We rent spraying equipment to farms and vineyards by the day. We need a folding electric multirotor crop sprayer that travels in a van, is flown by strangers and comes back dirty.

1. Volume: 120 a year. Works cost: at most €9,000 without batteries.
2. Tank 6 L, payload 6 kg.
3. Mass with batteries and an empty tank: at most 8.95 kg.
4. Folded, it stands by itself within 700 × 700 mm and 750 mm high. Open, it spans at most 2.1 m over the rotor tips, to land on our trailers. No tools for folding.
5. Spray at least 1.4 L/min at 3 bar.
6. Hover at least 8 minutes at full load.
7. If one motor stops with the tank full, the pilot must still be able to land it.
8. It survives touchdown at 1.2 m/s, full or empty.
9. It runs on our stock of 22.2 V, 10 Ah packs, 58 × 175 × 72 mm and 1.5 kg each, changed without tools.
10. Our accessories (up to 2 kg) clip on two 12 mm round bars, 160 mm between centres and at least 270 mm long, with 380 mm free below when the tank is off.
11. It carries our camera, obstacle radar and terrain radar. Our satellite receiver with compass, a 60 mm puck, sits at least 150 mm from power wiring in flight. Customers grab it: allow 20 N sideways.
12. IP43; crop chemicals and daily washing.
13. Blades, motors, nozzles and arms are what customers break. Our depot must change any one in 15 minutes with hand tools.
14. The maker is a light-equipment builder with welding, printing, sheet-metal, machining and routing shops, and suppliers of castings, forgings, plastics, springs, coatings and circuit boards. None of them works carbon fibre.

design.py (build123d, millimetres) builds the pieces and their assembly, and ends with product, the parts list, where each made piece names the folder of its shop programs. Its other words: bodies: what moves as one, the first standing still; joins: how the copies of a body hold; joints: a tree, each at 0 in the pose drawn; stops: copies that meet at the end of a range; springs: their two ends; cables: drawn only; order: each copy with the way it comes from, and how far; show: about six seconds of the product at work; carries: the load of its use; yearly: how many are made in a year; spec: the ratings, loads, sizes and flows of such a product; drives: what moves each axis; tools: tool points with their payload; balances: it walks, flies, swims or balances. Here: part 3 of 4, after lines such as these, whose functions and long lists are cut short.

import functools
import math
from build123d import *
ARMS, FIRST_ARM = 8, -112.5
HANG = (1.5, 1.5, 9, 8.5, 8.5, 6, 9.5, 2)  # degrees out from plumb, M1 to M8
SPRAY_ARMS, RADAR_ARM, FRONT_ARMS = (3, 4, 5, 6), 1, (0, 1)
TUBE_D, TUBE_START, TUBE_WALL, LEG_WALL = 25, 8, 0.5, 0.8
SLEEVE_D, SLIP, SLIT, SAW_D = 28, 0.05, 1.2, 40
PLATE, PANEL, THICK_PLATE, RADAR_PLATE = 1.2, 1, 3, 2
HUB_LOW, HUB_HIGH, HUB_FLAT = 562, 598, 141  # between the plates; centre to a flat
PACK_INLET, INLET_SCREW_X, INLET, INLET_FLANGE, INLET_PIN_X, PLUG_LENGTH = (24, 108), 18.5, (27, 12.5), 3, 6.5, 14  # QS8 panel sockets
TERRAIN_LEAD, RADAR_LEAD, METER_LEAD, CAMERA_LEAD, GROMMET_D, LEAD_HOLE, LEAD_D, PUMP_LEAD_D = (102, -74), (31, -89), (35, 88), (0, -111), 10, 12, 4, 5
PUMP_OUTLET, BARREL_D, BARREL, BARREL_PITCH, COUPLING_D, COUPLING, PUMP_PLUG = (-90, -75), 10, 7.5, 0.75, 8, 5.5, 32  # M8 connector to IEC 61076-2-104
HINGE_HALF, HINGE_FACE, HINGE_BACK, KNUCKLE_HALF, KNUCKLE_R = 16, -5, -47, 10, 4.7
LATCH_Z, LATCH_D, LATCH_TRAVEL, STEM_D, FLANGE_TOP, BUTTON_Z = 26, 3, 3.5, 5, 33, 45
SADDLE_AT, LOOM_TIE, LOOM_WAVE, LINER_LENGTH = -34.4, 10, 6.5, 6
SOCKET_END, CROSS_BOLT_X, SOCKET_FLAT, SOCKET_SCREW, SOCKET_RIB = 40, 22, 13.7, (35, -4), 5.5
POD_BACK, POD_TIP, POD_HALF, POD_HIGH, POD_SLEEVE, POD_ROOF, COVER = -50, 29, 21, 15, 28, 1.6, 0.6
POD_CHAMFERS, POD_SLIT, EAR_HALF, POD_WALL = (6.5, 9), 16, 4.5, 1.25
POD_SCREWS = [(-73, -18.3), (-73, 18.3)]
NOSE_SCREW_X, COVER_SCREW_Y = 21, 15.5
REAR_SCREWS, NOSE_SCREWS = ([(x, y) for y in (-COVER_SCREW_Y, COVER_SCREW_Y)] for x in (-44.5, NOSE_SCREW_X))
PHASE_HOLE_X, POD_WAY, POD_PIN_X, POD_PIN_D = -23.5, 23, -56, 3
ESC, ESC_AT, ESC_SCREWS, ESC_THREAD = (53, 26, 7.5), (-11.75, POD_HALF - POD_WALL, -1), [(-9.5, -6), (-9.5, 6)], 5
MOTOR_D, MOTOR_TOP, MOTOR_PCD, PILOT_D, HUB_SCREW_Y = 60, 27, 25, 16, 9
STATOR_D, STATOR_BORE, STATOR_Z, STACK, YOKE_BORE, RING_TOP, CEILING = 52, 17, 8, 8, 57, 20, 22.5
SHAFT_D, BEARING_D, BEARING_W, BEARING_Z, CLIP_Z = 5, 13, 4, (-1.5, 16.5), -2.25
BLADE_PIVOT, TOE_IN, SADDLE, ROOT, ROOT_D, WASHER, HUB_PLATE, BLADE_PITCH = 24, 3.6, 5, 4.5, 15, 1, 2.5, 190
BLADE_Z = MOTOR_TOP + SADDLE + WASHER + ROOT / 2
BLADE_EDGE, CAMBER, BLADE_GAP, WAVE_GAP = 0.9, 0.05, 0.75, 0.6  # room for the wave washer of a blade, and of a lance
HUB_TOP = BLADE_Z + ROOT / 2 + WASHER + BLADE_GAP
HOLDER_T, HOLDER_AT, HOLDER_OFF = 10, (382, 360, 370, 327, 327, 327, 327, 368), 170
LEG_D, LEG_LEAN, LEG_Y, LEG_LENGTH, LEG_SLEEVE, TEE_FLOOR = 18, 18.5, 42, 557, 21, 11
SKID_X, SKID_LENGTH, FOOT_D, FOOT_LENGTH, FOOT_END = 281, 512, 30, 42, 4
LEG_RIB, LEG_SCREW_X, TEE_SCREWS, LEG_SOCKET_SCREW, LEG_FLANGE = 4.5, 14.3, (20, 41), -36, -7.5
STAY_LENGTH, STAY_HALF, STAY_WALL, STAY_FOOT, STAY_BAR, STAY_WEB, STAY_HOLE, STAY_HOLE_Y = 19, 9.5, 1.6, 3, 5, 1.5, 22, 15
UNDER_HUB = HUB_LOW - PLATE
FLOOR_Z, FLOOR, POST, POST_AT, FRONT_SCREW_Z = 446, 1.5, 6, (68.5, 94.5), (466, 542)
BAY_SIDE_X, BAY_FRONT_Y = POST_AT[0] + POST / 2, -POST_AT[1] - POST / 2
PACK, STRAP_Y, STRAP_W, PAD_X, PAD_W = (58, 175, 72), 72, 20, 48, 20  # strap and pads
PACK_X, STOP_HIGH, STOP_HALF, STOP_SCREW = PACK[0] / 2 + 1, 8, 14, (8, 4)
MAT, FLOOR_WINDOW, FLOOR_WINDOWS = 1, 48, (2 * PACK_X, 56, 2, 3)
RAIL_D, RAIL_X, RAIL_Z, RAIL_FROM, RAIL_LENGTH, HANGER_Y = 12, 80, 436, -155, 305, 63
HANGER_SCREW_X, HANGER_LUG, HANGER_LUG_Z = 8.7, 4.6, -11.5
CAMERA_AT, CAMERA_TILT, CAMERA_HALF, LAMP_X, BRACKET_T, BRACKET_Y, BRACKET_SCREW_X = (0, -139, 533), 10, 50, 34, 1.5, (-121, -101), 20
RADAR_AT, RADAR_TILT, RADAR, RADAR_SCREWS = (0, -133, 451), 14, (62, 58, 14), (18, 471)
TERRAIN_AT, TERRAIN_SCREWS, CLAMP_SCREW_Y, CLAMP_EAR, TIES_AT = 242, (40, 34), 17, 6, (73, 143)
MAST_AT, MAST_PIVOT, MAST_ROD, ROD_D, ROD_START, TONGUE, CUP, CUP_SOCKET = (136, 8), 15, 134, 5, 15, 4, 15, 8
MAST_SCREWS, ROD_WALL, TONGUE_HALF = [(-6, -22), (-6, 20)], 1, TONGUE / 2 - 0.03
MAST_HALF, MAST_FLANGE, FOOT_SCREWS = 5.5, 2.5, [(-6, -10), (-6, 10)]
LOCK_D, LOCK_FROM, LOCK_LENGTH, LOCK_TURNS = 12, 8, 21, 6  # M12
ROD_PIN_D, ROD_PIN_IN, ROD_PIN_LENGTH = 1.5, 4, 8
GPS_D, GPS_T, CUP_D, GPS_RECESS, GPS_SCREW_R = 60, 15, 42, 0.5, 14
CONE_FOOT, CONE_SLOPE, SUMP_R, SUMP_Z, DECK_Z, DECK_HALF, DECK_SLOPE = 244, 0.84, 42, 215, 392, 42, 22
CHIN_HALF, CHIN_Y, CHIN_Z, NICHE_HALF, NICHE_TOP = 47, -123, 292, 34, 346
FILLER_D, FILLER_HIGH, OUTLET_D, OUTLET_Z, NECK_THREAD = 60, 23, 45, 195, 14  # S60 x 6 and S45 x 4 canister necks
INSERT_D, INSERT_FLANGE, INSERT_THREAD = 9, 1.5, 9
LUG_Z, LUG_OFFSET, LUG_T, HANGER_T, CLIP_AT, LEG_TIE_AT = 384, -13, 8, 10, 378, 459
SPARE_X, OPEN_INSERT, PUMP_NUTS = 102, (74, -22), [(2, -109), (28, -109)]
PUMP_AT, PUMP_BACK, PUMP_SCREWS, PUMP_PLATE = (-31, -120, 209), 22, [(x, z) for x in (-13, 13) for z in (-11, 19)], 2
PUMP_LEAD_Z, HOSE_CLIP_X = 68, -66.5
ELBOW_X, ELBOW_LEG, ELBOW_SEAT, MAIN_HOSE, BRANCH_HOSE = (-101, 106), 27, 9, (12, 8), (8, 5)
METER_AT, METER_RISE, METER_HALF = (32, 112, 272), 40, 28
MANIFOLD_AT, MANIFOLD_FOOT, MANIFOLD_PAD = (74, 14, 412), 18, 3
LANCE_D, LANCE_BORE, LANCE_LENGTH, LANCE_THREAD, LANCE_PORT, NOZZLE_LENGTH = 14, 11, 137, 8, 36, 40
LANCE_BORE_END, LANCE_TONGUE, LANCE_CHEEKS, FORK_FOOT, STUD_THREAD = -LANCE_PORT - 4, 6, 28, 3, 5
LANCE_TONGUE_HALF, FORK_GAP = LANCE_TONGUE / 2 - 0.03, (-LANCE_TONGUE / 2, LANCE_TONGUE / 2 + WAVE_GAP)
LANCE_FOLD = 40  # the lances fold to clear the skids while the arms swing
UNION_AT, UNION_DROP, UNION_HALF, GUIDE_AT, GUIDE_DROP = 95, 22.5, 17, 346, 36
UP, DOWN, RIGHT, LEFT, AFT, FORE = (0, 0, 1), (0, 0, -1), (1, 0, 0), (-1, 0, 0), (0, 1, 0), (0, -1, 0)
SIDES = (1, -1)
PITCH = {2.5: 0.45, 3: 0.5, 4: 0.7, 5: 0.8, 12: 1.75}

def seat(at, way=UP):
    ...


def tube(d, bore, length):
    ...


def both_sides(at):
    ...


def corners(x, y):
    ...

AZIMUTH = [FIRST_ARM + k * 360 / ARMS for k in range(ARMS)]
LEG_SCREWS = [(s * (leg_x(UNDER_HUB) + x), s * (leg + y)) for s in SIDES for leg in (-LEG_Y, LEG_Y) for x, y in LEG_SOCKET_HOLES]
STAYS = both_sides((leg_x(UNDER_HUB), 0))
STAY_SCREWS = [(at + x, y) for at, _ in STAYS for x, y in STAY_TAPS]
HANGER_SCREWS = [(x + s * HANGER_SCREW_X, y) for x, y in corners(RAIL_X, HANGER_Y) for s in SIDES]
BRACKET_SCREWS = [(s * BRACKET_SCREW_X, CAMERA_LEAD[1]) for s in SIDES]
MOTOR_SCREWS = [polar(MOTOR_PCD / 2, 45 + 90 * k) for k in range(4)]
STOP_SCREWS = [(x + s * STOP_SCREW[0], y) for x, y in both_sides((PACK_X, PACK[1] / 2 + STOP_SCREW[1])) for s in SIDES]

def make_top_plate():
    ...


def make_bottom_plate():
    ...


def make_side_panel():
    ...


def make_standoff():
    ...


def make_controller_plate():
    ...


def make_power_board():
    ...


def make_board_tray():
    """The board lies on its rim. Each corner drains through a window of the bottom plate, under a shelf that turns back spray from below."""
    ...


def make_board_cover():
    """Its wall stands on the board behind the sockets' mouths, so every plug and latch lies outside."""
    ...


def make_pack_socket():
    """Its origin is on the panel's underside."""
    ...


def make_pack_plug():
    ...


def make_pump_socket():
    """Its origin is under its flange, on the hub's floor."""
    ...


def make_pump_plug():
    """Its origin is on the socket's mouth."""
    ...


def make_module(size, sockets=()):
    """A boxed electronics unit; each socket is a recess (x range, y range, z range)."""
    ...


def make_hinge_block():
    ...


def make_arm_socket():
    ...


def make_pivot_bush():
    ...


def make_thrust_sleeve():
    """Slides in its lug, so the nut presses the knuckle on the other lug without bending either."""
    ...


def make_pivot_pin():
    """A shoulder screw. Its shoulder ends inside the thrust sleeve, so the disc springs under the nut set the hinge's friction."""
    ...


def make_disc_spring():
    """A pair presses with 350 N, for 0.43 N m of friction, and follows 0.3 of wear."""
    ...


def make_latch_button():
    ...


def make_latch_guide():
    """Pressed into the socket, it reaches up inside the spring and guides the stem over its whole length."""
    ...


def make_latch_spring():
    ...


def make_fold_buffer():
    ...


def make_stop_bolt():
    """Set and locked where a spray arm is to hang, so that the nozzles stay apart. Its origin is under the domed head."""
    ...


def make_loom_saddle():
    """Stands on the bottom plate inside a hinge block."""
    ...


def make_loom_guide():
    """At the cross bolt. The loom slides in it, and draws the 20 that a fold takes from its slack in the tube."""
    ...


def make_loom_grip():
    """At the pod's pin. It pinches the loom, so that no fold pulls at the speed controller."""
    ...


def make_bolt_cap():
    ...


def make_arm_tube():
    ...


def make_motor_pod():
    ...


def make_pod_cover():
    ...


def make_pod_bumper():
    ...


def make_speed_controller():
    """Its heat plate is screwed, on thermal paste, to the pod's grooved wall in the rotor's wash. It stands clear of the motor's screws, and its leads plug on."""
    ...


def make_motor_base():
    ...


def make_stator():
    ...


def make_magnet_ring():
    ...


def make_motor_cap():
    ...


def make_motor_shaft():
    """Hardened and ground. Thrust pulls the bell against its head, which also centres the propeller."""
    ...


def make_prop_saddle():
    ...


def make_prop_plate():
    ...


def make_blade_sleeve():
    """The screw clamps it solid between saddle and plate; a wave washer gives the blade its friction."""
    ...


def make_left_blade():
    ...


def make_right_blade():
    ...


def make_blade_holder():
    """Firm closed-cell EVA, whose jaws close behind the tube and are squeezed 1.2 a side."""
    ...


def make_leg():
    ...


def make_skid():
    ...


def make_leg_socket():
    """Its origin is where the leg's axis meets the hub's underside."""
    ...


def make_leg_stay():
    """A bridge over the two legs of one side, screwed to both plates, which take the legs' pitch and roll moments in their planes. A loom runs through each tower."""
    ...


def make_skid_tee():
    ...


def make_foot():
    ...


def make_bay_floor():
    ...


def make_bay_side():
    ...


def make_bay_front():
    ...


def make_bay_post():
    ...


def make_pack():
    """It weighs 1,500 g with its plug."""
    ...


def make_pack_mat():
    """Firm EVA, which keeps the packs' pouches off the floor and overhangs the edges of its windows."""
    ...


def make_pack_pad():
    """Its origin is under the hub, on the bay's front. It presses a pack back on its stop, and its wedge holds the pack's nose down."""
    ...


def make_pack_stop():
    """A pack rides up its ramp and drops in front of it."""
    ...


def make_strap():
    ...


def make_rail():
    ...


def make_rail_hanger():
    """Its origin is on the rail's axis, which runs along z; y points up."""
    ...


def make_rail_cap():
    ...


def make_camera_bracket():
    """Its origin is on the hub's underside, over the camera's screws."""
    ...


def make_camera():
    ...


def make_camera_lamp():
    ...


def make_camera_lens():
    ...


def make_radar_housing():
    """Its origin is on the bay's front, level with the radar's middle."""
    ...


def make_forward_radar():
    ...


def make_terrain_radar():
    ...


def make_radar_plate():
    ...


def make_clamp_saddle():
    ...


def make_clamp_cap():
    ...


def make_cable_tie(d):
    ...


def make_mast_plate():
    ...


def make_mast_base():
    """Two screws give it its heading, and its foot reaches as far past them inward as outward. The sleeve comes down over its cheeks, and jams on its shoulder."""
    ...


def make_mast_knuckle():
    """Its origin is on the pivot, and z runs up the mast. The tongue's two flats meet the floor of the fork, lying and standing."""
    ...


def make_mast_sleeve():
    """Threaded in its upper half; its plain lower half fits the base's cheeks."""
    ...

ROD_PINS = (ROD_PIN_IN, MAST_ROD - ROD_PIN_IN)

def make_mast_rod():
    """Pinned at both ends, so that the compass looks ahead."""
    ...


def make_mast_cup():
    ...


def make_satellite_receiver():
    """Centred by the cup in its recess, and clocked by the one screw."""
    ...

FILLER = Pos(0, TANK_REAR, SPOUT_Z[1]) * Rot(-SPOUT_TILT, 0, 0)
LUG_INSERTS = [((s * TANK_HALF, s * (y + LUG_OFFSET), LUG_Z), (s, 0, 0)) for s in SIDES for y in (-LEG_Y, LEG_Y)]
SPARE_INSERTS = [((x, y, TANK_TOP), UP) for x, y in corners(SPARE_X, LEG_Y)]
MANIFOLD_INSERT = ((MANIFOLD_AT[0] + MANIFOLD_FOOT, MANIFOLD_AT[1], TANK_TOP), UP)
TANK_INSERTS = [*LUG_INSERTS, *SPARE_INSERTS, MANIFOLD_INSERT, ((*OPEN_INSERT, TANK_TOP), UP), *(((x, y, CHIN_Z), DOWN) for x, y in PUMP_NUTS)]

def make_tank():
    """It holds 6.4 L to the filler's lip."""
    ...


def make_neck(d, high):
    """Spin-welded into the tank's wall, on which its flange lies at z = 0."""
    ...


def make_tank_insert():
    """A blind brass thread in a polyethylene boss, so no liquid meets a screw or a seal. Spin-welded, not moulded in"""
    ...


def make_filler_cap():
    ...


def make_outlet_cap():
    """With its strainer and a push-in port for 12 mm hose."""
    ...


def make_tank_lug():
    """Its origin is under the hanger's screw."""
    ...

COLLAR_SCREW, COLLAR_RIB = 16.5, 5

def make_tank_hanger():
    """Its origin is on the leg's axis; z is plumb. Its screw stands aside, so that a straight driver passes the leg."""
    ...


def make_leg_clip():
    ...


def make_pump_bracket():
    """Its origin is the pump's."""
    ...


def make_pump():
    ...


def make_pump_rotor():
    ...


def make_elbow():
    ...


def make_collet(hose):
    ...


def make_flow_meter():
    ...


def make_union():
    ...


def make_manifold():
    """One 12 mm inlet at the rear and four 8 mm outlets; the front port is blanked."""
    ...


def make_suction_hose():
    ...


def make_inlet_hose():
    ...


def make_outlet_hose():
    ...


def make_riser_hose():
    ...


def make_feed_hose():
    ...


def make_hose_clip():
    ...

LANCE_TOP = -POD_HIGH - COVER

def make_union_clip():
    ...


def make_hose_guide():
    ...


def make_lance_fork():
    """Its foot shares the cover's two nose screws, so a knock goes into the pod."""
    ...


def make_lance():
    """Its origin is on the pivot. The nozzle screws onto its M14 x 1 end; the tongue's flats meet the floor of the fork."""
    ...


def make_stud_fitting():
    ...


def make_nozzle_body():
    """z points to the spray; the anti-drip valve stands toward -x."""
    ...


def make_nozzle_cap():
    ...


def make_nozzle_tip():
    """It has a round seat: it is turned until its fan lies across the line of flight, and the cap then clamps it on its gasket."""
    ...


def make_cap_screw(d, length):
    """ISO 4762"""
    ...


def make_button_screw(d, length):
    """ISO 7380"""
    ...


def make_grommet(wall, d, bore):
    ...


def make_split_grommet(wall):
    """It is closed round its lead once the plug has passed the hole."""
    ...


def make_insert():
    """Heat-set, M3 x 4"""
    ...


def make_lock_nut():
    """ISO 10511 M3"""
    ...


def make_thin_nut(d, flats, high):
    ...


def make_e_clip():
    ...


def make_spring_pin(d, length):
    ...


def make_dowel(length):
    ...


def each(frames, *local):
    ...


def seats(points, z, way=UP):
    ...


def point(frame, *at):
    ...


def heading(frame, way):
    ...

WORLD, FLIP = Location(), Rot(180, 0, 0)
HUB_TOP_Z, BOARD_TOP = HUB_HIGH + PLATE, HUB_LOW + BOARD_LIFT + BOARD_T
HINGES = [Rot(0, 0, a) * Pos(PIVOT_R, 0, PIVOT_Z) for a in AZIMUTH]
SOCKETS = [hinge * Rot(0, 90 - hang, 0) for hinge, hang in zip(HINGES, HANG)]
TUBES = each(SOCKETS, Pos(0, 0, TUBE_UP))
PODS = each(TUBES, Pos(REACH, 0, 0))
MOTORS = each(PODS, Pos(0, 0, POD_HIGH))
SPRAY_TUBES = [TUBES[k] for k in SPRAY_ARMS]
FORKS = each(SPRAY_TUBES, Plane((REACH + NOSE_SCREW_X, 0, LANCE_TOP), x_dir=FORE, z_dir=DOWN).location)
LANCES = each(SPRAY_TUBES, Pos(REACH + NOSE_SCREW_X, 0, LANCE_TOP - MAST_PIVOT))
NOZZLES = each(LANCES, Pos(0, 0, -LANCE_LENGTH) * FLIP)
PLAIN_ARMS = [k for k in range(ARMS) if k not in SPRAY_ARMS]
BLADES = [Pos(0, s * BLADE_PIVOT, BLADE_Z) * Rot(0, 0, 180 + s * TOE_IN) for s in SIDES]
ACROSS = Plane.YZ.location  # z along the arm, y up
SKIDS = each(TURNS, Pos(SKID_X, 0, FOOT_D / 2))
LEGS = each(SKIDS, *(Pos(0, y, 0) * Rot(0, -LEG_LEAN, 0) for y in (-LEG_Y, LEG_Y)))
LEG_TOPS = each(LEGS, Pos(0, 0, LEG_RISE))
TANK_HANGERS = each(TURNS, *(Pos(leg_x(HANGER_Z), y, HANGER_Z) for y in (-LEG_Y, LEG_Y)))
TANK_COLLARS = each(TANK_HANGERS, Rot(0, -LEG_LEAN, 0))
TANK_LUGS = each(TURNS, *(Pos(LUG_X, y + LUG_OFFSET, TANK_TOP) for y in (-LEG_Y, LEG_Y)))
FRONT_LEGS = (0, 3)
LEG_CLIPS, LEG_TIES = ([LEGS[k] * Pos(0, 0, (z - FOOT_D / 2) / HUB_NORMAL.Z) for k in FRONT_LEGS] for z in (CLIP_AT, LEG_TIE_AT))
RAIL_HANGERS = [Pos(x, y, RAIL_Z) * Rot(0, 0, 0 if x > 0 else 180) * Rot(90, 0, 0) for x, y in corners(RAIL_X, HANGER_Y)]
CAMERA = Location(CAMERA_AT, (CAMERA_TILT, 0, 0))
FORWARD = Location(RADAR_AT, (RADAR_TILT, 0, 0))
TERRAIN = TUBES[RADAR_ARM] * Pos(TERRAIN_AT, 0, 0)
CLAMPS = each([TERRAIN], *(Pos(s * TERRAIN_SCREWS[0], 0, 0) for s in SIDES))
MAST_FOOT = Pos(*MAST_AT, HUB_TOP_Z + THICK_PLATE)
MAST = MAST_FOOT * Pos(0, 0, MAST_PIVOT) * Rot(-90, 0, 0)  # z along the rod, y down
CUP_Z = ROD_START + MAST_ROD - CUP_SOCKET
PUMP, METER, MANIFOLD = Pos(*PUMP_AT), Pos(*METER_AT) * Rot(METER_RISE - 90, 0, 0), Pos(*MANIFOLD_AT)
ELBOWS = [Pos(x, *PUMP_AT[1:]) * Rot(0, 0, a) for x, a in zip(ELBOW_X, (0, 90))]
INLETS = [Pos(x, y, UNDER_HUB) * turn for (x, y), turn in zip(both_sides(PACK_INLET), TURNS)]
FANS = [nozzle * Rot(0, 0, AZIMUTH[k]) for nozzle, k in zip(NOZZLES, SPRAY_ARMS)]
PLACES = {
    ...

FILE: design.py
    "Loom guide": each(TUBES, Plane((CROSS_BOLT_X, 0, 0), x_dir=UP, z_dir=LEFT).location),
    "Loom grip": each(PODS, Pos(POD_PIN_X, 0, 0) * ACROSS),
    "Motor pod": PODS,
    "Pod screw": each(PODS, *seats(POD_SCREWS, EAR_HALF)),
    "Pod pin": each(PODS, Pos(POD_PIN_X, 0, -SLEEVE_D / 2)),
    "Phase grommet": each(MOTORS, Pos(PHASE_HOLE_X, 0, -POD_ROOF)),
    "Pod cover": each(PODS, Pos(0, 0, LANCE_TOP)),
    "Cover screw": each(PODS, *seats(REAR_SCREWS, LANCE_TOP, DOWN)),
    "Nose screw": each([PODS[k] for k in PLAIN_ARMS], *seats(NOSE_SCREWS, LANCE_TOP, DOWN)),
    "Front bumper": [PODS[k] * Pos(POD_TIP, 0, 0) for k in FRONT_ARMS],
    "Pod bumper": each(PODS[len(FRONT_ARMS):], Pos(POD_TIP, 0, 0)),
    "Speed controller": each(PODS, Pos(*ESC_AT) * Rot(90, 0, 0)),
    "Heat plate screw": each(PODS, *(seat((x, POD_HALF, z), AFT) for x, z in ESC_SCREWS)),
    "Motor base": MOTORS,
    "Motor screw": each(MOTORS, *seats(MOTOR_SCREWS, -POD_ROOF, DOWN)),
    "Stator": each(MOTORS, Pos(0, 0, STATOR_Z)),
    "Bearing outer ring": each(MOTORS, *(Pos(0, 0, z) for z in BEARING_Z)),
    "Bearing inner ring": each(MOTORS, *(Pos(0, 0, z) for z in BEARING_Z)),
    "Motor shaft": MOTORS, "Motor cap": MOTORS, "Magnet ring": MOTORS,
    "Shaft clip": each(MOTORS, Pos(0, 0, CLIP_Z)),
    "Propeller saddle": each(MOTORS, Pos(0, 0, MOTOR_TOP)),
    "Propeller plate": each(MOTORS, Pos(0, 0, HUB_TOP)),
    "Hub screw": each(MOTORS, *(Pos(0, s * HUB_SCREW_Y, HUB_TOP + HUB_PLATE) for s in SIDES)),
    "Blade screw": each(MOTORS, *(Pos(0, s * BLADE_PIVOT, HUB_TOP + HUB_PLATE) for s in SIDES)),
    "Blade sleeve": each(MOTORS, *(Pos(0, s * BLADE_PIVOT, MOTOR_TOP + SADDLE) for s in SIDES)),
    "Lower washer": each(MOTORS, *(Pos(0, s * BLADE_PIVOT, MOTOR_TOP + SADDLE) for s in SIDES)),
    "Upper washer": each(MOTORS, *(Pos(0, s * BLADE_PIVOT, BLADE_Z + ROOT / 2) for s in SIDES)),

    "Wave washer": each(MOTORS, *(Pos(0, s * BLADE_PIVOT, HUB_TOP - BLADE_GAP) for s in SIDES)),
    "Left blade": each(MOTORS[0::2], *BLADES),
    "Right blade": each(MOTORS[1::2], *BLADES),
    "Blade holder": [frame * Pos(x - HOLDER_T / 2, 0, 0) * ACROSS for frame, x in zip(TUBES, HOLDER_AT)],
    "Leg socket": LEG_TOPS,
    "Leg stay": [Pos(x, y, HUB_LOW) for x, y in STAYS],
    "Stay screw": seats(STAY_SCREWS, HUB_TOP_Z),
    "Leg screw": seats(LEG_SCREWS, HUB_LOW + STAY_FOOT),
    "Leg clamp screw": each(LEG_TOPS, seat((LEG_SCREW_X, -LEG_RIB, LEG_SOCKET_SCREW), FORE)),
    "Leg": each(LEGS, Pos(0, 0, TEE_FLOOR)),
    "Skid tee": LEGS,
    "Tee screw": each(LEGS, *(seat((-LEG_SCREW_X, -LEG_RIB, z), FORE) for z in TEE_SCREWS)),
    "Skid": each(SKIDS, seat((0, SKID_LENGTH / 2, 0), FORE)),
    "Foot": each(SKIDS, *(seat((0, s * (SKID_LENGTH / 2 + FOOT_END), 0), (0, -s, 0)) for s in SIDES)),
    "Bay floor": [Pos(0, 0, FLOOR_Z)],
    "Bay side": [Pos(x, 0, FLOOR_Z + FLOOR) * ACROSS for x in (BAY_SIDE_X, -BAY_SIDE_X - PANEL)],
    "Bay front": [Pos(0, BAY_FRONT_Y, FLOOR_Z + FLOOR) * Rot(90, 0, 0)],
    "Bay post": [Pos(x, y, FLOOR_Z + FLOOR) for x, y in corners(*POST_AT)],
    "Upper post screw": seats(corners(*POST_AT), HUB_LOW),
    "Lower post screw": seats(corners(*POST_AT), FLOOR_Z, DOWN),
    "Front screw": [seat((s * POST_AT[0], BAY_FRONT_Y - PANEL, z), FORE) for s in SIDES for z in FRONT_SCREW_Z],
    "Pack mat": [Pos(0, 0, FLOOR_Z + FLOOR)],
    "Battery pack": [Pos(s * PACK_X, 0, FLOOR_Z + FLOOR + MAT) for s in SIDES],
    "Pack plug": each(INLETS, Pos(0, 0, -INLET_FLANGE)),
    "Pack pad": [Pos(s * PAD_X - PAD_W / 2, BAY_FRONT_Y, UNDER_HUB) * ACROSS for s in SIDES],
    "Pack strap": [Pos(0, STRAP_Y, FLOOR_Z + FLOOR)],
    "Pack stop": [Pos(s * PACK_X, PACK[1] / 2, FLOOR_Z + FLOOR) for s in SIDES],
    "Stop insert": seats(STOP_SCREWS, FLOOR_Z + FLOOR, DOWN),
    "Stop screw": seats(STOP_SCREWS, FLOOR_Z, DOWN),
    "Rail hanger": RAIL_HANGERS,
    "Hanger screw": seats(HANGER_SCREWS, FLOOR_Z + FLOOR),
    "Rail screw": each(RAIL_HANGERS, seat((HANGER_LUG, HANGER_LUG_Z, 0), RIGHT)),
    "Rail": [seat((s * RAIL_X, RAIL_FROM, RAIL_Z), AFT) for s in SIDES],
    "Rail cap": [seat((s * RAIL_X, y, RAIL_Z), way) for s in SIDES for y, way in ((RAIL_FROM, FORE), (RAIL_FROM + RAIL_LENGTH, AFT))],
    "Camera bracket": [Pos(0, CAMERA_AT[1], UNDER_HUB)],
    "Bracket screw": seats(BRACKET_SCREWS, HUB_LOW),
    "Bracket nut": seats(BRACKET_SCREWS, UNDER_HUB - BRACKET_T, DOWN),
    "Camera grommet": [Pos(*CAMERA_LEAD, UNDER_HUB - BRACKET_T)],
    "Camera": [CAMERA],
    "Camera lamp": each([CAMERA], *(seat((s * LAMP_X, -7, 0), FORE) for s in SIDES)),
    "Camera lens": [CAMERA * seat((0, -22.5, 0), FORE)],
    "Camera screw": each([CAMERA], *(seat((s * (CAMERA_HALF + BRACKET_T), 0, 0), (s, 0, 0)) for s in SIDES)),
    "Radar housing": [Pos(0, BAY_FRONT_Y - PANEL, RADAR_AT[2])],
    "Housing insert": [seat((x, BAY_FRONT_Y - PANEL, z), AFT) for x, z in both_sides(RADAR_SCREWS)],
    "Housing screw": [seat((x, BAY_FRONT_Y, z), AFT) for x, z in both_sides(RADAR_SCREWS)],
    "Forward radar": [FORWARD],
    "Radar plate": [TERRAIN * Pos(0, 0, -POD_HIGH - RADAR_PLATE)],
    "Terrain radar": [TERRAIN * Pos(0, 0, -POD_HIGH - RADAR_PLATE)],
    "Radar screw": each([TERRAIN], *seats(corners(*TERRAIN_SCREWS), -POD_HIGH)),
    "Clamp saddle": each(CLAMPS, FLIP * ACROSS),
    "Clamp cap": each(CLAMPS, ACROSS),
    "Clamp screw": each(CLAMPS, *(Pos(0, s * CLAMP_SCREW_Y, CLAMP_EAR) for s in SIDES)),
    "Clamp nut": each(CLAMPS, *(seat((0, s * CLAMP_SCREW_Y, -POD_HIGH - RADAR_PLATE), DOWN) for s in SIDES)),
    "Cable tie": [TUBES[RADAR_ARM] * Pos(x, 0, 0) * ACROSS for x in TIES_AT],
    "Leg tie": LEG_TIES,
    "Mast plate": [Pos(*MAST_AT, HUB_TOP_Z)],
    "Mast plate screw": each([MAST_FOOT], *seats(MAST_SCREWS, 0)),
    "Mast plate nut": each([MAST_FOOT], *seats(MAST_SCREWS + FOOT_SCREWS, -THICK_PLATE - PLATE, DOWN)),
    "Mast base": [MAST_FOOT],
    "Mast foot screw": each([MAST_FOOT], *seats(FOOT_SCREWS, MAST_FLANGE)),
    "Mast pin": [MAST * seat((-5, 0, 0), RIGHT)],
    "Mast knuckle": [MAST],
    "Mast sleeve": [MAST * Pos(0, 0, LOCK_FROM)],
    "Mast rod": [MAST * Pos(0, 0, ROD_START)],
    "Rod pin": each([MAST], *(seat((-ROD_PIN_LENGTH / 2, 0, ROD_START + z), RIGHT) for z in ROD_PINS)),
    "Mast cup": [MAST * Pos(0, 0, CUP_Z)],
    "Satellite receiver": [MAST * Pos(0, 0, CUP_Z + CUP)],
    "Receiver screw": [MAST * seat((0, GPS_SCREW_R, CUP_Z + CUP - 2), DOWN)],
    "Tank": [WORLD],
    "Tank insert": [seat(at, out) for at, out in TANK_INSERTS],
    "Filler neck": [FILLER],
    "Outlet neck": [seat((0, 0, SUMP_Z), DOWN)],
    "Filler cap": [FILLER * Pos(0, 0, FILLER_HIGH)],
    "Outlet cap": [Pos(0, 0, OUTLET_Z) * Rot(0, 180, 0)],
    "Tank lug": TANK_LUGS,
    "Lug screw": [seat(Vector(at) + Vector(out) * (INSERT_FLANGE + LUG_T), out) for at, out in LUG_INSERTS],
    "Blanking washer": [Pos(*at) * Pos(0, 0, INSERT_FLANGE) for at, _ in SPARE_INSERTS],
    "Blanking screw": [Pos(*at) * Pos(0, 0, INSERT_FLANGE + 0.8) for at, _ in SPARE_INSERTS],
    "Tank hanger": TANK_HANGERS,
    "Tank screw": each(TANK_LUGS, Pos(0, 0, HANGER_T)),
    "Leg clip": LEG_CLIPS,
    "Collar screw": each(TANK_COLLARS, seat((COLLAR_SCREW, -COLLAR_RIB, 0), FORE)) + each(LEG_CLIPS, seat((-COLLAR_SCREW, -COLLAR_RIB, 0), FORE)),
    "Collar nut": each(TANK_COLLARS, seat((COLLAR_SCREW, COLLAR_RIB, 0), AFT)) + each(LEG_CLIPS, seat((-COLLAR_SCREW, COLLAR_RIB, 0), AFT)),
    "Pump bracket": [PUMP], "Pump": [PUMP], "Pump rotor": [PUMP],
    "Pump screw": each([PUMP], *(seat((x, PUMP_BACK + PUMP_PLATE, z), AFT) for x, z in PUMP_SCREWS)),
    "Chin screw": seats(PUMP_NUTS, CHIN_Z - INSERT_FLANGE - PUMP_PLATE, DOWN),
    "Elbow": ELBOWS, "Flow meter": [METER], "Manifold": [MANIFOLD],
    "Manifold screw": [Pos(*MANIFOLD_INSERT[0]) * Pos(0, 0, INSERT_FLANGE + MANIFOLD_PAD)],
    "Elbow collet": each(ELBOWS, *(seat(Vector(way) * ELBOW_LEG, way) for way in (RIGHT, AFT))),
    "Meter collet": each([METER], *(seat(Vector(way) * METER_HALF, way) for way in (DOWN, UP))),
    "Manifold collet": [MANIFOLD * seat((0, -29, 0), FORE)],
    "Suction hose": [WORLD], "Riser hose": [WORLD], "Feed hose": [WORLD],
    "Inlet hose": [ELBOWS[0] * seat((ELBOW_SEAT, 0, 0), RIGHT)],
    "Hose clip": [Pos(HOSE_CLIP_X - 2.5, *PUMP_AT[1:]) * ACROSS],
    "Outlet hose": [ELBOWS[1] * seat((0, ELBOW_SEAT, 0), AFT)],
    "Union": each(SPRAY_TUBES, seat((UNION_AT, 0, -UNION_DROP), RIGHT)),
    "Union collet": each(SPRAY_TUBES, *(seat((UNION_AT + s * UNION_HALF, 0, -UNION_DROP), (s, 0, 0)) for s in SIDES)),
    "Union clip": each(SPRAY_TUBES, Pos(UNION_AT, 0, 0) * ACROSS),
    "Hose guide": each(SPRAY_TUBES, Pos(GUIDE_AT, 0, 0) * ACROSS),
    "Lance fork": FORKS,
    "Fork screw": each(FORKS, *(Pos(s * COVER_SCREW_Y, 0, FORK_FOOT) for s in SIDES)),
    "Lance": LANCES,
    "Lance washer": each(FORKS, seat((FORK_GAP[1], 0, MAST_PIVOT), LEFT)),
    "Lance screw": each(FORKS, seat((LANCE_D / 2, 0, MAST_PIVOT), RIGHT)),
    "Stud fitting": each(LANCES, seat((-6, 0, -LANCE_PORT), LEFT)),
    "Nozzle body": NOZZLES,
    "Nozzle cap": each(NOZZLES, Pos(0, 0, NOZZLE_LENGTH)),
    "Nozzle tip": each(FANS, Pos(0, 0, NOZZLE_LENGTH + 8)),
}


def copies(name, shape):
    return [at * shape for at in PLACES[name]]


if __name__ == "__main__":
    assembly = Compound(children=[
        *copies("Bottom plate", make_bottom_plate()),  # Bottom plate
        *copies("Top plate", make_top_plate()),  # Top plate
        *copies("Lead grommet", make_split_grommet(PLATE)),  # Lead grommet
        *copies("Pump socket", make_pump_socket()),  # Pump socket
        *copies("Pump socket nut", make_thin_nut(BARREL_D, 13, 2.5)),  # Pump socket nut
        *copies("Pump plug", make_pump_plug()),  # Pump plug
        *copies("Pack socket", make_pack_socket()),  # Pack socket
        *copies("Pack socket screw", make_button_screw(3, 10)),  # Pack socket screw
        *copies("Pack socket nut", make_lock_nut()),  # Pack socket nut
        *copies("Nose panel", make_side_panel()),  # Nose panel
        *copies("Side panel", make_side_panel()),  # Side panel
        *copies("Standoff", make_standoff()),  # Standoff
        *copies("Lower hub screw", make_button_screw(3, 6)),  # Lower hub screw
        *copies("Upper hub screw", make_cap_screw(3, 6)),  # Upper hub screw
        *copies("Controller plate", make_controller_plate()),  # Controller plate
        *copies("Controller screw", make_button_screw(3, 10)),  # Controller screw
        *copies("Flight controller", make_module((46, 74, 24), [((22, 24), (21, 32), (5, 20)), *(((-19, 19), (s * 35, s * 38), (6, 20)) for s in SIDES)])),  # Flight controller
        *copies("Radio receiver", make_module((44, 66, 20), [((20, 23), (-24, 28), (8, 16)), *(((-23, -14), (y - 3, y + 3), (17, 21)) for y in (-16, 0, 16))])),  # Radio receiver
        *copies("Identification beacon", make_module((48, 44, 12))),  # Identification beacon
        *copies("Status lamp", make_module((22, 26, 9))),  # Status lamp
        *copies("Power board", make_power_board()),  # Power board
        *copies("Board tray", make_board_tray()),  # Board tray
        *copies("Board cover", make_board_cover()),  # Board cover
        *copies("Board insert", make_insert()),  # Board insert
        *copies("Board screw", make_button_screw(3, 14)),  # Board screw
        *copies("Hinge block", make_hinge_block()),  # Hinge block
        *copies("Fold buffer", make_fold_buffer()),  # Fold buffer
        *copies("Fold stop", make_stop_bolt()),  # Fold stop
        *copies("Fold stop nut", make_thin_nut(4, 7, 2)),  # Fold stop nut
        *copies("Loom saddle", make_loom_saddle()),  # Loom saddle
        *copies("Loom tie", make_cable_tie(LOOM_TIE)),  # Loom tie
        *copies("Pivot pin", make_pivot_pin()),  # Pivot pin
        *copies("Thrust sleeve", make_thrust_sleeve()),  # Thrust sleeve
        *copies("Disc spring", make_disc_spring()),  # Disc spring
        *copies("Pivot nut", make_lock_nut()),  # Pivot nut
        *copies("Arm socket", make_arm_socket()),  # Arm socket
        *copies("Pivot bush", make_pivot_bush()),  # Pivot bush
        *copies("Latch button", make_latch_button()),  # Latch button
        *copies("Latch pin", make_dowel(2 * HINGE_HALF)),  # Latch pin
        *copies("Latch guide", make_latch_guide()),  # Latch guide
        *copies("Latch spring", make_latch_spring()),  # Latch spring
        *copies("Socket screw", make_button_screw(3, 10)),  # Socket screw
        *copies("Cross bolt", make_button_screw(3, 35)),  # Cross bolt
        *copies("Cross nut", make_lock_nut()),  # Cross nut
        *copies("Bolt cap", make_bolt_cap()),  # Bolt cap
        *copies("Arm tube", make_arm_tube()),  # Arm tube
        *copies("Loom guide", make_loom_guide()),  # Loom guide
        *copies("Loom grip", make_loom_grip()),  # Loom grip
        *copies("Motor pod", make_motor_pod()),  # Motor pod
        *copies("Pod screw", make_cap_screw(2.5, 10)),  # Pod screw
        *copies("Pod pin", make_spring_pin(POD_PIN_D, SLEEVE_D)),  # Pod pin
        *copies("Phase grommet", make_grommet(POD_ROOF, GROMMET_D, 6)),  # Phase grommet
        *copies("Pod cover", make_pod_cover()),  # Pod cover
        *copies("Cover screw", make_button_screw(2.5, 6)),  # Cover screw
        *copies("Nose screw", make_button_screw(2.5, 6)),  # Nose screw
        *copies("Front bumper", make_pod_bumper()),  # Front bumper
        *copies("Pod bumper", make_pod_bumper()),  # Pod bumper
        *copies("Speed controller", make_speed_controller()),  # Speed controller
        *copies("Heat plate screw", make_button_screw(2.5, 5)),  # Heat plate screw
        *copies("Motor base", make_motor_base()),  # Motor base
        *copies("Motor screw", make_button_screw(3, 6)),  # Motor screw
        *copies("Stator", make_stator()),  # Stator
        *copies("Bearing outer ring", tube(BEARING_D, 7.7, BEARING_W)),  # Bearing outer ring
        *copies("Bearing inner ring", tube(7.6, SHAFT_D, BEARING_W)),  # Bearing inner ring
        *copies("Motor shaft", make_motor_shaft()),  # Motor shaft
        *copies("Motor cap", make_motor_cap()),  # Motor cap
        *copies("Magnet ring", make_magnet_ring()),  # Magnet ring
        *copies("Shaft clip", make_e_clip()),  # Shaft clip
        *copies("Propeller saddle", make_prop_saddle()),  # Propeller saddle
        *copies("Propeller plate", make_prop_plate()),  # Propeller plate
        *copies("Hub screw", make_button_screw(3, 20)),  # Hub screw
        *copies("Blade screw", make_button_screw(3, 14)),  # Blade screw
        *copies("Blade sleeve", make_blade_sleeve()),  # Blade sleeve
        *copies("Lower washer", tube(10, 5.3, WASHER)),  # Lower washer
        *copies("Upper washer", tube(10, 5.3, WASHER)),  # Upper washer
        *copies("Wave washer", tube(10, 5.3, 0.5)),  # Wave washer
        *copies("Left blade", make_left_blade()),  # Left blade
        *copies("Right blade", make_right_blade()),  # Right blade
        *copies("Blade holder", make_blade_holder()),  # Blade holder
        *copies("Leg socket", make_leg_socket()),  # Leg socket
        *copies("Leg stay", make_leg_stay()),  # Leg stay
        *copies("Stay screw", make_button_screw(3, 6)),  # Stay screw
        *copies("Leg screw", make_button_screw(3, 10)),  # Leg screw
        *copies("Leg clamp screw", make_button_screw(3, 10)),  # Leg clamp screw
        *copies("Leg", make_leg()),  # Leg
        *copies("Skid tee", make_skid_tee()),  # Skid tee
        *copies("Tee screw", make_button_screw(3, 10)),  # Tee screw
        *copies("Skid", make_skid()),  # Skid
        *copies("Foot", make_foot()),  # Foot
        *copies("Bay floor", make_bay_floor()),  # Bay floor
        *copies("Bay side", make_bay_side()),  # Bay side
        *copies("Bay front", make_bay_front()),  # Bay front
        *copies("Bay post", make_bay_post()),  # Bay post
        *copies("Upper post screw", make_button_screw(3, 8)),  # Upper post screw
        *copies("Lower post screw", make_button_screw(3, 8)),  # Lower post screw
        *copies("Front screw", make_button_screw(3, 6)),  # Front screw
        *copies("Pack mat", make_pack_mat()),  # Pack mat
        *copies("Battery pack", make_pack()),  # Battery pack
        *copies("Pack plug", make_pack_plug()),  # Pack plug
        *copies("Pack pad", make_pack_pad()),  # Pack pad
        *copies("Pack strap", make_strap()),  # Pack strap
        *copies("Pack stop", make_pack_stop()),  # Pack stop
        *copies("Stop insert", make_insert()),  # Stop insert
        *copies("Stop screw", make_button_screw(3, 6)),  # Stop screw
        *copies("Rail hanger", make_rail_hanger()),  # Rail hanger
        *copies("Hanger screw", make_button_screw(3, 6)),  # Hanger screw
        *copies("Rail screw", make_cap_screw(2.5, 10)),  # Rail screw
        *copies("Rail", make_rail()),  # Rail
        *copies("Rail cap", make_rail_cap()),  # Rail cap
        *copies("Camera bracket", make_camera_bracket()),  # Camera bracket
        *copies("Bracket screw", make_button_screw(3, 10)),  # Bracket screw
        *copies("Bracket nut", make_lock_nut()),  # Bracket nut
        *copies("Camera grommet", make_split_grommet(PLATE + BRACKET_T)),  # Camera grommet
        *copies("Camera", make_camera()),  # Camera
        *copies("Camera lamp", make_camera_lamp()),  # Camera lamp
        *copies("Camera lens", make_camera_lens()),  # Camera lens
        *copies("Camera screw", make_button_screw(3, 6)),  # Camera screw
        *copies("Radar housing", make_radar_housing()),  # Radar housing
        *copies("Housing insert", make_insert()),  # Housing insert
        *copies("Housing screw", make_button_screw(3, 6)),  # Housing screw
        *copies("Forward radar", make_forward_radar()),  # Forward radar
        *copies("Radar plate", make_radar_plate()),  # Radar plate
        *copies("Terrain radar", make_terrain_radar()),  # Terrain radar
        *copies("Radar screw", make_cap_screw(3, 8)),  # Radar screw
        *copies("Clamp saddle", make_clamp_saddle()),  # Clamp saddle
        *copies("Clamp cap", make_clamp_cap()),  # Clamp cap
        *copies("Clamp screw", make_cap_screw(3, 30)),  # Clamp screw
        *copies("Clamp nut", make_lock_nut()),  # Clamp nut
        *copies("Cable tie", make_cable_tie(TUBE_D)),  # Cable tie
        *copies("Leg tie", make_cable_tie(LEG_D)),  # Leg tie
        *copies("Mast plate", make_mast_plate()),  # Mast plate
        *copies("Mast plate screw", make_button_screw(3, 10)),  # Mast plate screw
        *copies("Mast plate nut", make_lock_nut()),  # Mast plate nut
        *copies("Mast base", make_mast_base()),  # Mast base
        *copies("Mast foot screw", make_cap_screw(3, 12)),  # Mast foot screw
        *copies("Mast pin", make_dowel(10)),  # Mast pin
        *copies("Mast knuckle", make_mast_knuckle()),  # Mast knuckle
        *copies("Mast sleeve", make_mast_sleeve()),  # Mast sleeve
        *copies("Mast rod", make_mast_rod()),  # Mast rod
        *copies("Rod pin", make_spring_pin(ROD_PIN_D, ROD_PIN_LENGTH)),  # Rod pin
        *copies("Mast cup", make_mast_cup()),  # Mast cup
        *copies("Satellite receiver", make_satellite_receiver()),  # Satellite receiver
        *copies("Receiver screw", make_button_screw(3, 6)),  # Receiver screw
        *copies("Tank", make_tank()),  # Tank
        *copies("Filler neck", make_neck(FILLER_D, FILLER_HIGH)),  # Filler neck
        *copies("Outlet neck", make_neck(OUTLET_D, SUMP_Z - OUTLET_Z)),  # Outlet neck
        *copies("Tank insert", make_tank_insert()),  # Tank insert
        *copies("Filler cap", make_filler_cap()),  # Filler cap
        *copies("Outlet cap", make_outlet_cap()),  # Outlet cap
        *copies("Tank lug", make_tank_lug()),  # Tank lug
        *copies("Lug screw", make_button_screw(4, 16)),  # Lug screw
        *copies("Blanking washer", tube(9, 4.3, 0.8)),  # Blanking washer
        *copies("Blanking screw", make_button_screw(4, 8)),  # Blanking screw
        *copies("Tank hanger", make_tank_hanger()),  # Tank hanger
        *copies("Tank screw", make_button_screw(4, 20)),  # Tank screw
        *copies("Leg clip", make_leg_clip()),  # Leg clip
        *copies("Collar screw", make_button_screw(3, 16)),  # Collar screw
        *copies("Collar nut", make_lock_nut()),  # Collar nut
        *copies("Pump bracket", make_pump_bracket()),  # Pump bracket
        *copies("Pump", make_pump()),  # Pump
        *copies("Pump rotor", make_pump_rotor()),  # Pump rotor
        *copies("Pump screw", make_button_screw(3, 8)),  # Pump screw
        *copies("Chin screw", make_button_screw(4, 10)),  # Chin screw
        *copies("Elbow", make_elbow()),  # Elbow
        *copies("Flow meter", make_flow_meter()),  # Flow meter
        *copies("Manifold", make_manifold()),  # Manifold
        *copies("Manifold screw", make_button_screw(4, 10)),  # Manifold screw
        *copies("Elbow collet", make_collet(MAIN_HOSE)),  # Elbow collet
        *copies("Meter collet", make_collet(MAIN_HOSE)),  # Meter collet
        *copies("Manifold collet", make_collet(MAIN_HOSE)),  # Manifold collet
        *copies("Suction hose", make_suction_hose()),  # Suction hose
        *copies("Riser hose", make_riser_hose()),  # Riser hose
        *copies("Feed hose", make_feed_hose()),  # Feed hose
        *copies("Inlet hose", make_inlet_hose()),  # Inlet hose
        *copies("Hose clip", make_hose_clip()),  # Hose clip
        *copies("Outlet hose", make_outlet_hose()),  # Outlet hose
        *copies("Union", make_union()),  # Union
        *copies("Union collet", make_collet(BRANCH_HOSE)),  # Union collet
        *copies("Union clip", make_union_clip()),  # Union clip
        *copies("Hose guide", make_hose_guide()),  # Hose guide
        *copies("Lance fork", make_lance_fork()),  # Lance fork
        *copies("Fork screw", make_button_screw(2.5, 10)),  # Fork screw
        *copies("Lance", make_lance()),  # Lance
        *copies("Lance washer", tube(7, 3.2, 0.5)),  # Lance washer
        *copies("Lance screw", make_cap_screw(3, 14)),  # Lance screw
        *copies("Stud fitting", make_stud_fitting()),  # Stud fitting
        *copies("Nozzle body", make_nozzle_body()),  # Nozzle body
        *copies("Nozzle cap", make_nozzle_cap()),  # Nozzle cap
        *copies("Nozzle tip", make_nozzle_tip()),  # Nozzle tip
    ])


# ---------------------------------------------------------------- the product

def one(name, k=0):
    return f"{name}-{k + 1}"


def every(name):
    return [one(name, k) for k in range(len(PLACES[name]))]


def share(name, k, of=ARMS):
    """The copies that belong to the k-th of several like groups."""
    n = len(PLACES[name]) // of
    return every(name)[k * n:(k + 1) * n]


def shares(names, k, of=ARMS):
    return [copy for name in names for copy in share(name, k, of)]


def pairs(a, b, how):
    """Joins each copy of a to its copy of b."""
    n = len(PLACES[a]) // len(PLACES[b])
    return [[copy, one(b, i // n), how] for i, copy in enumerate(every(a))]


def blades(k):
    return share(("Left blade", "Right blade")[k % 2], k // 2, ARMS // 2)


def nose_screws(k):
    return share("Fork screw", SPRAY_ARMS.index(k), len(SPRAY_ARMS)) if k in SPRAY_ARMS else share("Nose screw", PLAIN_ARMS.index(k), len(PLAIN_ARMS))


def bumper(k):
    return one("Front bumper", k) if k in FRONT_ARMS else one("Pod bumper", k - len(FRONT_ARMS))


def put(copies, way=None, travel=30, frame=WORLD):
    copies = [copies] if isinstance(copies, str) else list(copies)
    return [{"put": copies, "from": heading(frame, way), "travel": travel} if way else {"put": copies}]


def drive_in(copies, travel=30):
    """Screws, nuts and plugs come along their own axes; those that share a direction share a step."""
    ways = {}
    for copy in every(copies) if isinstance(copies, str) else copies:
        name, _, n = copy.rpartition("-")
        ways.setdefault(tuple(round(v, 4) for v in heading(PLACES[name][int(n) - 1], UP)), []).append(copy)
    return [{"put": together, "from": list(way), "travel": travel} for way, together in ways.items()]


def laid(copies, how):
    return [{"put": [copy], "in_place": how} for copy in copies]


def aside(name, steps, way, travel, frame=WORLD):
    return [{"group": name, "steps": steps}, *put("@" + name, way, travel, frame)]

def arm_steps(k):
    at, m = TUBES[k], f"M{k + 1}"
    own = lambda name, way=None, travel=30: put(share(name, k), way, travel, at)
    screws = lambda *names: [step for name in names for step in drive_in(share(name, k), 40)]
    rings = [[share(name, k)[i] for name in ("Bearing outer ring", "Bearing inner ring")] for i in (0, 1)]
    # No press loads the balls: a tube through the empty lower seat backs the upper inner ring as the bell's shaft goes in; a flat punch then drives
    # both rings of the lower bearing, with the base screwed to a jig and the anvil under the shaft's head
    bell = own("Motor cap") + own("Motor shaft", UP, 40) + own("Magnet ring", DOWN)
    motor = own("Motor base") + put(rings[1], UP, 10, at) + own("Stator", UP) + aside(f"bell {m}", bell, UP, 40, at) + put(rings[0], DOWN, 10, at) + own("Shaft clip", LEFT, 15)
    nose, fittings = drive_in(nose_screws(k)), []
    if k in SPRAY_ARMS:
        i = SPRAY_ARMS.index(k)
        spray = lambda name: share(name, i, len(SPRAY_ARMS))
        nose = (put(spray("Lance fork"), DOWN, 20, at) + nose + put(spray("Lance"), DOWN, 20, at) + put(spray("Lance washer"), RIGHT, 15, at) + drive_in(spray("Lance screw") + spray("Stud fitting"))
                + put(spray("Nozzle body") + spray("Nozzle tip") + spray("Nozzle cap"), DOWN, 30, at))
        fittings = put(spray("Hose guide"), LEFT, 370, at) + put(spray("Union clip"), LEFT, 120, at) + put(spray("Union") + spray("Union collet"), DOWN, 20, at)
    if k == RADAR_ARM:
        fittings = (put(every("Clamp cap"), UP, 30, at) + put(every("Clamp saddle"), DOWN, 30, at) + put("Radar plate-1", DOWN, 30, at) + drive_in("Clamp screw", 40) + drive_in("Clamp nut")
                    + put("Terrain radar-1", DOWN, 30, at) + drive_in("Radar screw") + laid(every("Cable tie"), "tied"))
    # The loom is drawn through the tube, plug first, and laid in grip and guide; pin and cross bolt then go through their sleeves
    boom = own("Arm tube") + own("Loom grip", RIGHT, 20) + own("Loom guide", LEFT, 30)
    pair = own("Blade holder") + put(blades(k)[0], RIGHT, 100, at) + put(blades(k)[1], RIGHT, 100, at)
    steps = (own("Motor pod") + own("Phase grommet", UP, 10) + aside(f"motor {m}", motor, UP, 30, at) + screws("Motor screw") + own("Speed controller", DOWN) + screws("Heat plate screw")
             + own("Pod cover", DOWN) + screws("Cover screw") + nose + put(bumper(k), RIGHT, 20, at) + aside(f"tube {m}", boom, LEFT, 40, at) + own("Pod pin", UP, 35) + screws("Pod screw") + fittings
             + own("Propeller saddle", UP) + own("Blade sleeve", UP) + own("Lower washer", UP) + aside(f"blades {m}", pair, UP, 40, at)
             + own("Upper washer", UP) + own("Wave washer", UP) + own("Propeller plate", UP) + screws("Hub screw", "Blade screw"))
    socket = own("Arm socket") + screws("Pivot bush") + own("Latch guide", UP) + own("Latch spring", UP) + own("Latch button", UP) + own("Latch pin", FORE, 40)
    steps += aside(f"socket {m}", socket, LEFT, 50, at) + screws("Socket screw", "Cross bolt", "Cross nut", "Bolt cap")
    discs = [step for disc in share("Disc spring", k) for step in put(disc, AFT, 15, at)]
    way_out = [list(Vector(*move).rotate(Axis.Z, AZIMUTH[k])) for move in ((30, 0, -3), (300, 0, 120))]  # under the buffer, and over the skid
    return [{"group": f"arm {m}", "steps": steps}, {"put": [f"@arm {m}"], "path": way_out}] + screws("Thrust sleeve", "Pivot pin") + discs + screws("Pivot nut") + laid(share("Loom tie", k), "tied")


def leg_steps(k):
    """Each leg is clamped up on the bench, where nothing stands before its screws."""
    at, mine, collars = LEGS[k], lambda name: share(name, k, len(LEGS)), [k]
    steps = put(mine("Leg socket")) + put(mine("Leg"), DOWN, 50, at) + drive_in(mine("Leg clamp screw")) + put(mine("Tank hanger"), DOWN, 450, at)
    if k in FRONT_LEGS:
        steps += put(one("Leg clip", FRONT_LEGS.index(k)), DOWN, 420, at)
        collars.append(len(LEGS) + FRONT_LEGS.index(k))
    steps += drive_in([one("Collar screw", i) for i in collars]) + drive_in([one("Collar nut", i) for i in collars]) + put(mine("Skid tee"), DOWN, 50, at) + drive_in(mine("Tee screw"))
    return aside(f"leg {k + 1}", steps, DOWN, 30)


def skid_steps(side):
    at, mine = SKIDS[side], lambda name: share(name, side, 2)
    return put(mine("Skid"), FORE, 400, at) + put(mine("Foot")[0], AFT, 50, at) + put(mine("Foot")[1], FORE, 50, at)


def order():
    stalk = (put("Mast knuckle-1") + put("Mast rod-1", AFT) + put("Rod pin-1", RIGHT, 15) + put("Mast sleeve-1", AFT, 150) + put("Mast cup-1", AFT) + put("Rod pin-2", RIGHT, 15)
             + put("Satellite receiver-1", AFT) + drive_in("Receiver screw", 15))
    lid = (put("Top plate-1") + put("Mast plate-1", UP) + put("Mast base-1", UP) + drive_in("Mast plate screw") + drive_in("Mast foot screw") + drive_in("Mast plate nut"))
    elbow = lambda k: [one("Elbow", k), *share("Elbow collet", k, 2)]
    stops = [step for k in range(2) for step in aside(f"stop {k + 1}", put(one("Pack stop", k)) + drive_in(share("Stop insert", k, 2)), UP, 20)]
    floor = (put("Bay floor-1") + put("Pack mat-1", UP) + stops + drive_in("Stop screw") + put(every("Rail hanger"), DOWN) + drive_in("Hanger screw")
             + put(every("Rail"), FORE, 340) + drive_in("Rail screw") + drive_in("Rail cap"))
    front = (put("Radar housing-1") + drive_in("Housing insert") + put("Forward radar-1", FORE, 30, FORWARD) + put("Bay front-1", AFT) + drive_in("Housing screw")
             + put(every("Pack pad"), AFT))
    pump = put(["Pump-1", "Pump rotor-1"]) + put("Pump bracket-1", AFT) + drive_in("Pump screw")
    tank = (put("Tank-1") + drive_in("Tank insert") + drive_in("Filler neck") + drive_in("Outlet neck") + [step for k in range(4) for step in put(one("Tank lug", k), RIGHT, 20, TANK_LUGS[k])]
            + drive_in("Lug screw") + drive_in("Blanking washer") + drive_in("Blanking screw")
            + drive_in("Filler cap") + put("Outlet cap-1", DOWN, 50) + put(["Manifold-1", "Manifold collet-1"], UP) + drive_in("Manifold screw")
            + aside("pump", pump, FORE, 80) + drive_in("Chin screw") + put("Inlet hose-1", LEFT) + put("Hose clip-1", LEFT) + put("Outlet hose-1", RIGHT)
            + put(elbow(0), LEFT, 40) + put(elbow(1), RIGHT, 40)
            + laid(["Suction hose-1", "Feed hose-1"], "threaded") + put(["Flow meter-1", *every("Meter collet")], DOWN, 25, METER) + laid(["Riser hose-1"], "threaded"))
    packs = {"put": every("Battery pack"), "path": [[0, 0, STOP_HIGH + 1], [0, 200, 0]]}
    # The arms are pinned and their looms plugged in while the hub is still open
    return (put("Bottom plate-1") + put(every("Pack socket"), DOWN) + drive_in("Pack socket screw") + drive_in("Pack socket nut") + put("Pump socket-1", UP) + drive_in("Pump socket nut")
            + put(every("Hinge block"), UP) + put(every("Standoff"), UP) + drive_in("Lower hub screw") + put(every("Fold buffer"), DOWN, 15)
            + drive_in("Fold stop") + drive_in("Fold stop nut", 40) + put(every("Loom saddle"), UP, 40)
            + put("Board tray-1", UP, 50) + put("Power board-1", UP, 50) + aside("cover", put("Board cover-1") + drive_in("Board insert"), UP, 50) + drive_in("Board screw")
            + put(every("Bay post"), DOWN) + drive_in("Upper post screw")
            + put("Camera bracket-1", DOWN) + drive_in("Bracket screw") + drive_in("Bracket nut")
            + put(every("Bay side"), DOWN) + aside("front", front, DOWN, 130) + drive_in("Front screw") + aside("floor", floor, DOWN, 50) + drive_in("Lower post screw")
            + put(["Camera-1", "Camera lens-1", *every("Camera lamp")], FORE, 50) + drive_in("Camera screw") + put("Camera grommet-1", UP, 10)
            + [step for k in range(len(LEGS)) for step in leg_steps(k)] + put(every("Leg stay"), UP) + drive_in("Leg screw", 45) + skid_steps(0) + skid_steps(1) + laid(every("Leg tie"), "tied")
            + aside("tank", tank, DOWN, 170) + drive_in("Tank screw") + drive_in("Pump plug", 15) + [packs] + laid(every("Pack strap"), "tied")
            + [step for k in range(ARMS) for step in arm_steps(k)] + put("Lead grommet-1", UP, 10)
            + put(every("Nose panel") + every("Side panel"), UP, 50) + aside("lid", lid, UP, 30) + drive_in("Upper hub screw") + drive_in("Stay screw")
            + aside("mast", stalk, UP, 20) + put("Mast pin-1", RIGHT, 20)
            + put("Controller plate-1", UP) + drive_in("Controller screw") + put(["Flight controller-1", "Radio receiver-1", "Identification beacon-1", "Status lamp-1"], UP)
            + put(every("Pack plug"), DOWN, 15))


ARM_PIECES = ("Arm socket", "Pivot bush", "Latch guide", "Latch spring", "Socket screw", "Cross bolt", "Cross nut", "Bolt cap", "Arm tube", "Motor pod", "Pod screw", "Pod pin", "Phase grommet",
              "Loom guide", "Loom grip", "Pod cover", "Cover screw", "Speed controller", "Heat plate screw", "Motor base", "Motor screw", "Stator", "Bearing outer ring")
SPRAY_PIECES = ("Union", "Union collet", "Union clip", "Hose guide", "Lance fork", "Lance washer", "Lance screw")
LANCE_PIECES = ("Lance", "Stud fitting", "Nozzle body", "Nozzle cap", "Nozzle tip")
RADAR_PIECES = ("Radar plate", "Terrain radar", "Radar screw", "Clamp saddle", "Clamp cap", "Clamp screw", "Clamp nut", "Cable tie")
ROTOR_PIECES = ("Motor shaft", "Motor cap", "Magnet ring", "Bearing inner ring", "Shaft clip", "Propeller saddle", "Propeller plate", "Hub screw", "Blade screw", "Blade sleeve",
                "Lower washer", "Upper washer", "Wave washer")
NUMBERS = range(1, ARMS + 1)
OPEN, BLADE_STOP, LANCE_CLEAR, HOLDER_TIP = 90 + TOE_IN, 218, 20, 66

BODIES = {"frame": [], "mast": ["Mast knuckle-1", "Mast rod-1", *every("Rod pin"), "Mast cup-1", "Satellite receiver-1", "Receiver screw-1"], "mast sleeve": ["Mast sleeve-1"],
          "pump rotor": ["Pump rotor-1"]}
JOINTS = [{"name": "mast", "type": "hinge", "on": "frame", "moves": "mast", "at": point(MAST, 0, 0, 0), "axis": RIGHT, "range": [0, 90], "holds_by": ["Mast sleeve-1", "Mast base-1"]},
          {"name": "mast lock", "type": "screw", "on": "mast", "moves": "mast sleeve", "at": point(MAST, 0, 0, LOCK_FROM), "axis": FORE, "pitch": PITCH[LOCK_D], "range": [0, 360 * LOCK_TURNS],
           "after": {"mast": 90}},
          {"name": "pump", "type": "hinge", "on": "frame", "moves": "pump rotor", "at": PUMP_AT, "axis": UP}]
STOPS = [*({"joint": "mast", "at": a, "between": ["Mast knuckle-1", "Mast base-1"]} for a in (0, 90)), {"joint": "mast lock", "at": 360 * LOCK_TURNS, "between": ["Mast sleeve-1", "Mast base-1"]}]
for k, n in enumerate(NUMBERS):
    level = 90 - HANG[k]
    hanging, rest = (0, one("Fold stop", SPRAY_ARMS.index(k))) if k in SPRAY_ARMS else (-HANG[k], one("Fold buffer", PLAIN_ARMS.index(k)))
    BODIES[f"arm {n}"] = (shares(ARM_PIECES, k) + nose_screws(k) + [bumper(k)] + (shares(SPRAY_PIECES, SPRAY_ARMS.index(k), len(SPRAY_ARMS)) if k in SPRAY_ARMS else [])
                          + (shares(RADAR_PIECES, 0, 1) if k == RADAR_ARM else []))
    BODIES[f"latch {n}"] = shares(("Latch button", "Latch pin"), k)
    BODIES[f"rotor {n}"] = shares(ROTOR_PIECES, k)
    BODIES[f"holder {n}"] = share("Blade holder", k)
    freed = {f"latch {n}": LATCH_TRAVEL, **({f"lance {n}": LANCE_CLEAR} if k in SPRAY_ARMS else {})}
    off = HOLDER_AT[k] - HOLDER_OFF
    holder, unheld = {"type": "slide", "range": [0, off]}, {f"holder {n}": off}
    if k == RADAR_ARM:  # this one is tipped off the tube to pass the radar's clamps
        holder = {"type": "turn-slide", "about": heading(TUBES[k], FORE), "range": {"slide": holder["range"], "turn": [0, HOLDER_TIP]}, "after": {f"holder {n}.turn": HOLDER_TIP}}
        unheld = {f"holder {n}.turn": HOLDER_TIP, f"holder {n}.slide": off}
    raised = {f"latch {n}": LATCH_TRAVEL, f"fold {n}": level, **unheld}
    JOINTS += [
        # The fold's friction steadies only the hanging arm; a level one is held by the latch, and in flight by the stop
        {"name": f"fold {n}", "type": "hinge", "on": "frame", "moves": f"arm {n}", "at": point(HINGES[k], 0, 0, 0), "axis": heading(HINGES[k], FORE), "range": [hanging, level],
         "after": freed, "holds_by": [one("Hinge block", k), share("Pivot bush", k)[1]]},
        {"name": f"latch {n}", "type": "slide", "on": f"arm {n}", "moves": f"latch {n}", "at": point(SOCKETS[k], 0, 0, LATCH_Z), "axis": heading(TUBES[k], DOWN), "range": [0, LATCH_TRAVEL]},
        {"name": f"holder {n}", "on": f"arm {n}", "moves": f"holder {n}", "at": point(TUBES[k], HOLDER_AT[k], 0, POD_HIGH + BLADE_Z), "axis": heading(TUBES[k], LEFT), "loose": True, **holder},
        {"name": f"rotor {n}", "type": "hinge", "on": f"arm {n}", "moves": f"rotor {n}", "at": point(MOTORS[k], 0, 0, 0), "axis": heading(TUBES[k], (UP, DOWN)[k % 2]), "after": raised}]
    STOPS += [*({"joint": f"fold {n}", "at": a, "between": [one("Arm socket", k), stop]} for a, stop in ((hanging, rest), (level, one("Hinge block", k)))),
              *({"joint": f"latch {n}", "at": a, "between": [one("Latch pin", k), one("Arm socket", k)]} for a in (0, LATCH_TRAVEL))]
    for i, s in enumerate(SIDES):
        blade = f"blade {n}{'ab'[i]}"
        BODIES[blade] = [blades(k)[i]]
        JOINTS.append({"name": blade, "type": "hinge", "on": f"rotor {n}", "moves": blade, "at": point(MOTORS[k], 0, s * BLADE_PIVOT, BLADE_Z), "axis": heading(TUBES[k], (0, 0, -s)),
                       "range": [0, BLADE_STOP], "after": raised, "holds_by": [share("Upper washer", k)[i], blades(k)[i]]})
    if k in SPRAY_ARMS:
        i = SPRAY_ARMS.index(k)
        BODIES[f"lance {n}"] = shares(LANCE_PIECES, i, len(SPRAY_ARMS))
        JOINTS.append({"name": f"lance {n}", "type": "hinge", "on": f"arm {n}", "moves": f"lance {n}", "at": point(LANCES[i], 0, 0, 0), "axis": heading(TUBES[k], AFT),
                       "range": [0, LANCE_FOLD], "holds_by": [one("Lance washer", i), one("Lance", i)]})
        STOPS += [{"joint": f"lance {n}", "at": a, "between": [one("Lance", i), one("Lance fork", i)]} for a in (0, LANCE_FOLD)]

JOINS = [
    *pairs("Lead grommet", "Bottom plate", "snap"), *pairs("Camera grommet", "Camera bracket", "snap"), *pairs("Phase grommet", "Motor pod", "snap"),
    *pairs("Pack plug", "Pack socket", "press"), *pairs("Pack pad", "Bay front", "glue"), *pairs("Pack mat", "Bay floor", "glue"), *pairs("Housing insert", "Radar housing", "press"),
    *pairs("Stop insert", "Pack stop", "press"), *pairs("Board insert", "Board cover", "press"), *pairs("Latch guide", "Arm socket", "press"), *pairs("Pod pin", "Motor pod", "press"),
    *pairs("Pivot bush", "Arm socket", "press"), *pairs("Latch pin", "Latch button", "press"), *pairs("Bolt cap", "Cross nut", "glue"),
    *pairs("Arm tube", "Arm socket", "clamp"), *pairs("Arm tube", "Motor pod", "clamp"),
    *([one("Fold buffer", i), one("Hinge block", k), "glue"] for i, k in enumerate(PLAIN_ARMS)), *pairs("Loom saddle", "Bottom plate", "glue"), *pairs("Loom tie", "Loom saddle", "tie"),
    *([bumper(k), one("Motor pod", k), "glue"] for k in range(ARMS)),
    *pairs("Stator", "Motor base", "glue"), *pairs("Bearing outer ring", "Motor base", "press"), *pairs("Bearing inner ring", "Motor shaft", "press"),
    *pairs("Motor shaft", "Motor cap", "press"), *pairs("Magnet ring", "Motor cap", "glue"), *pairs("Shaft clip", "Motor shaft", "snap"),
    *pairs("Leg", "Leg socket", "clamp"), *pairs("Leg", "Skid tee", "clamp"), *pairs("Skid tee", "Skid", "glue"), *pairs("Foot", "Skid", "press"),
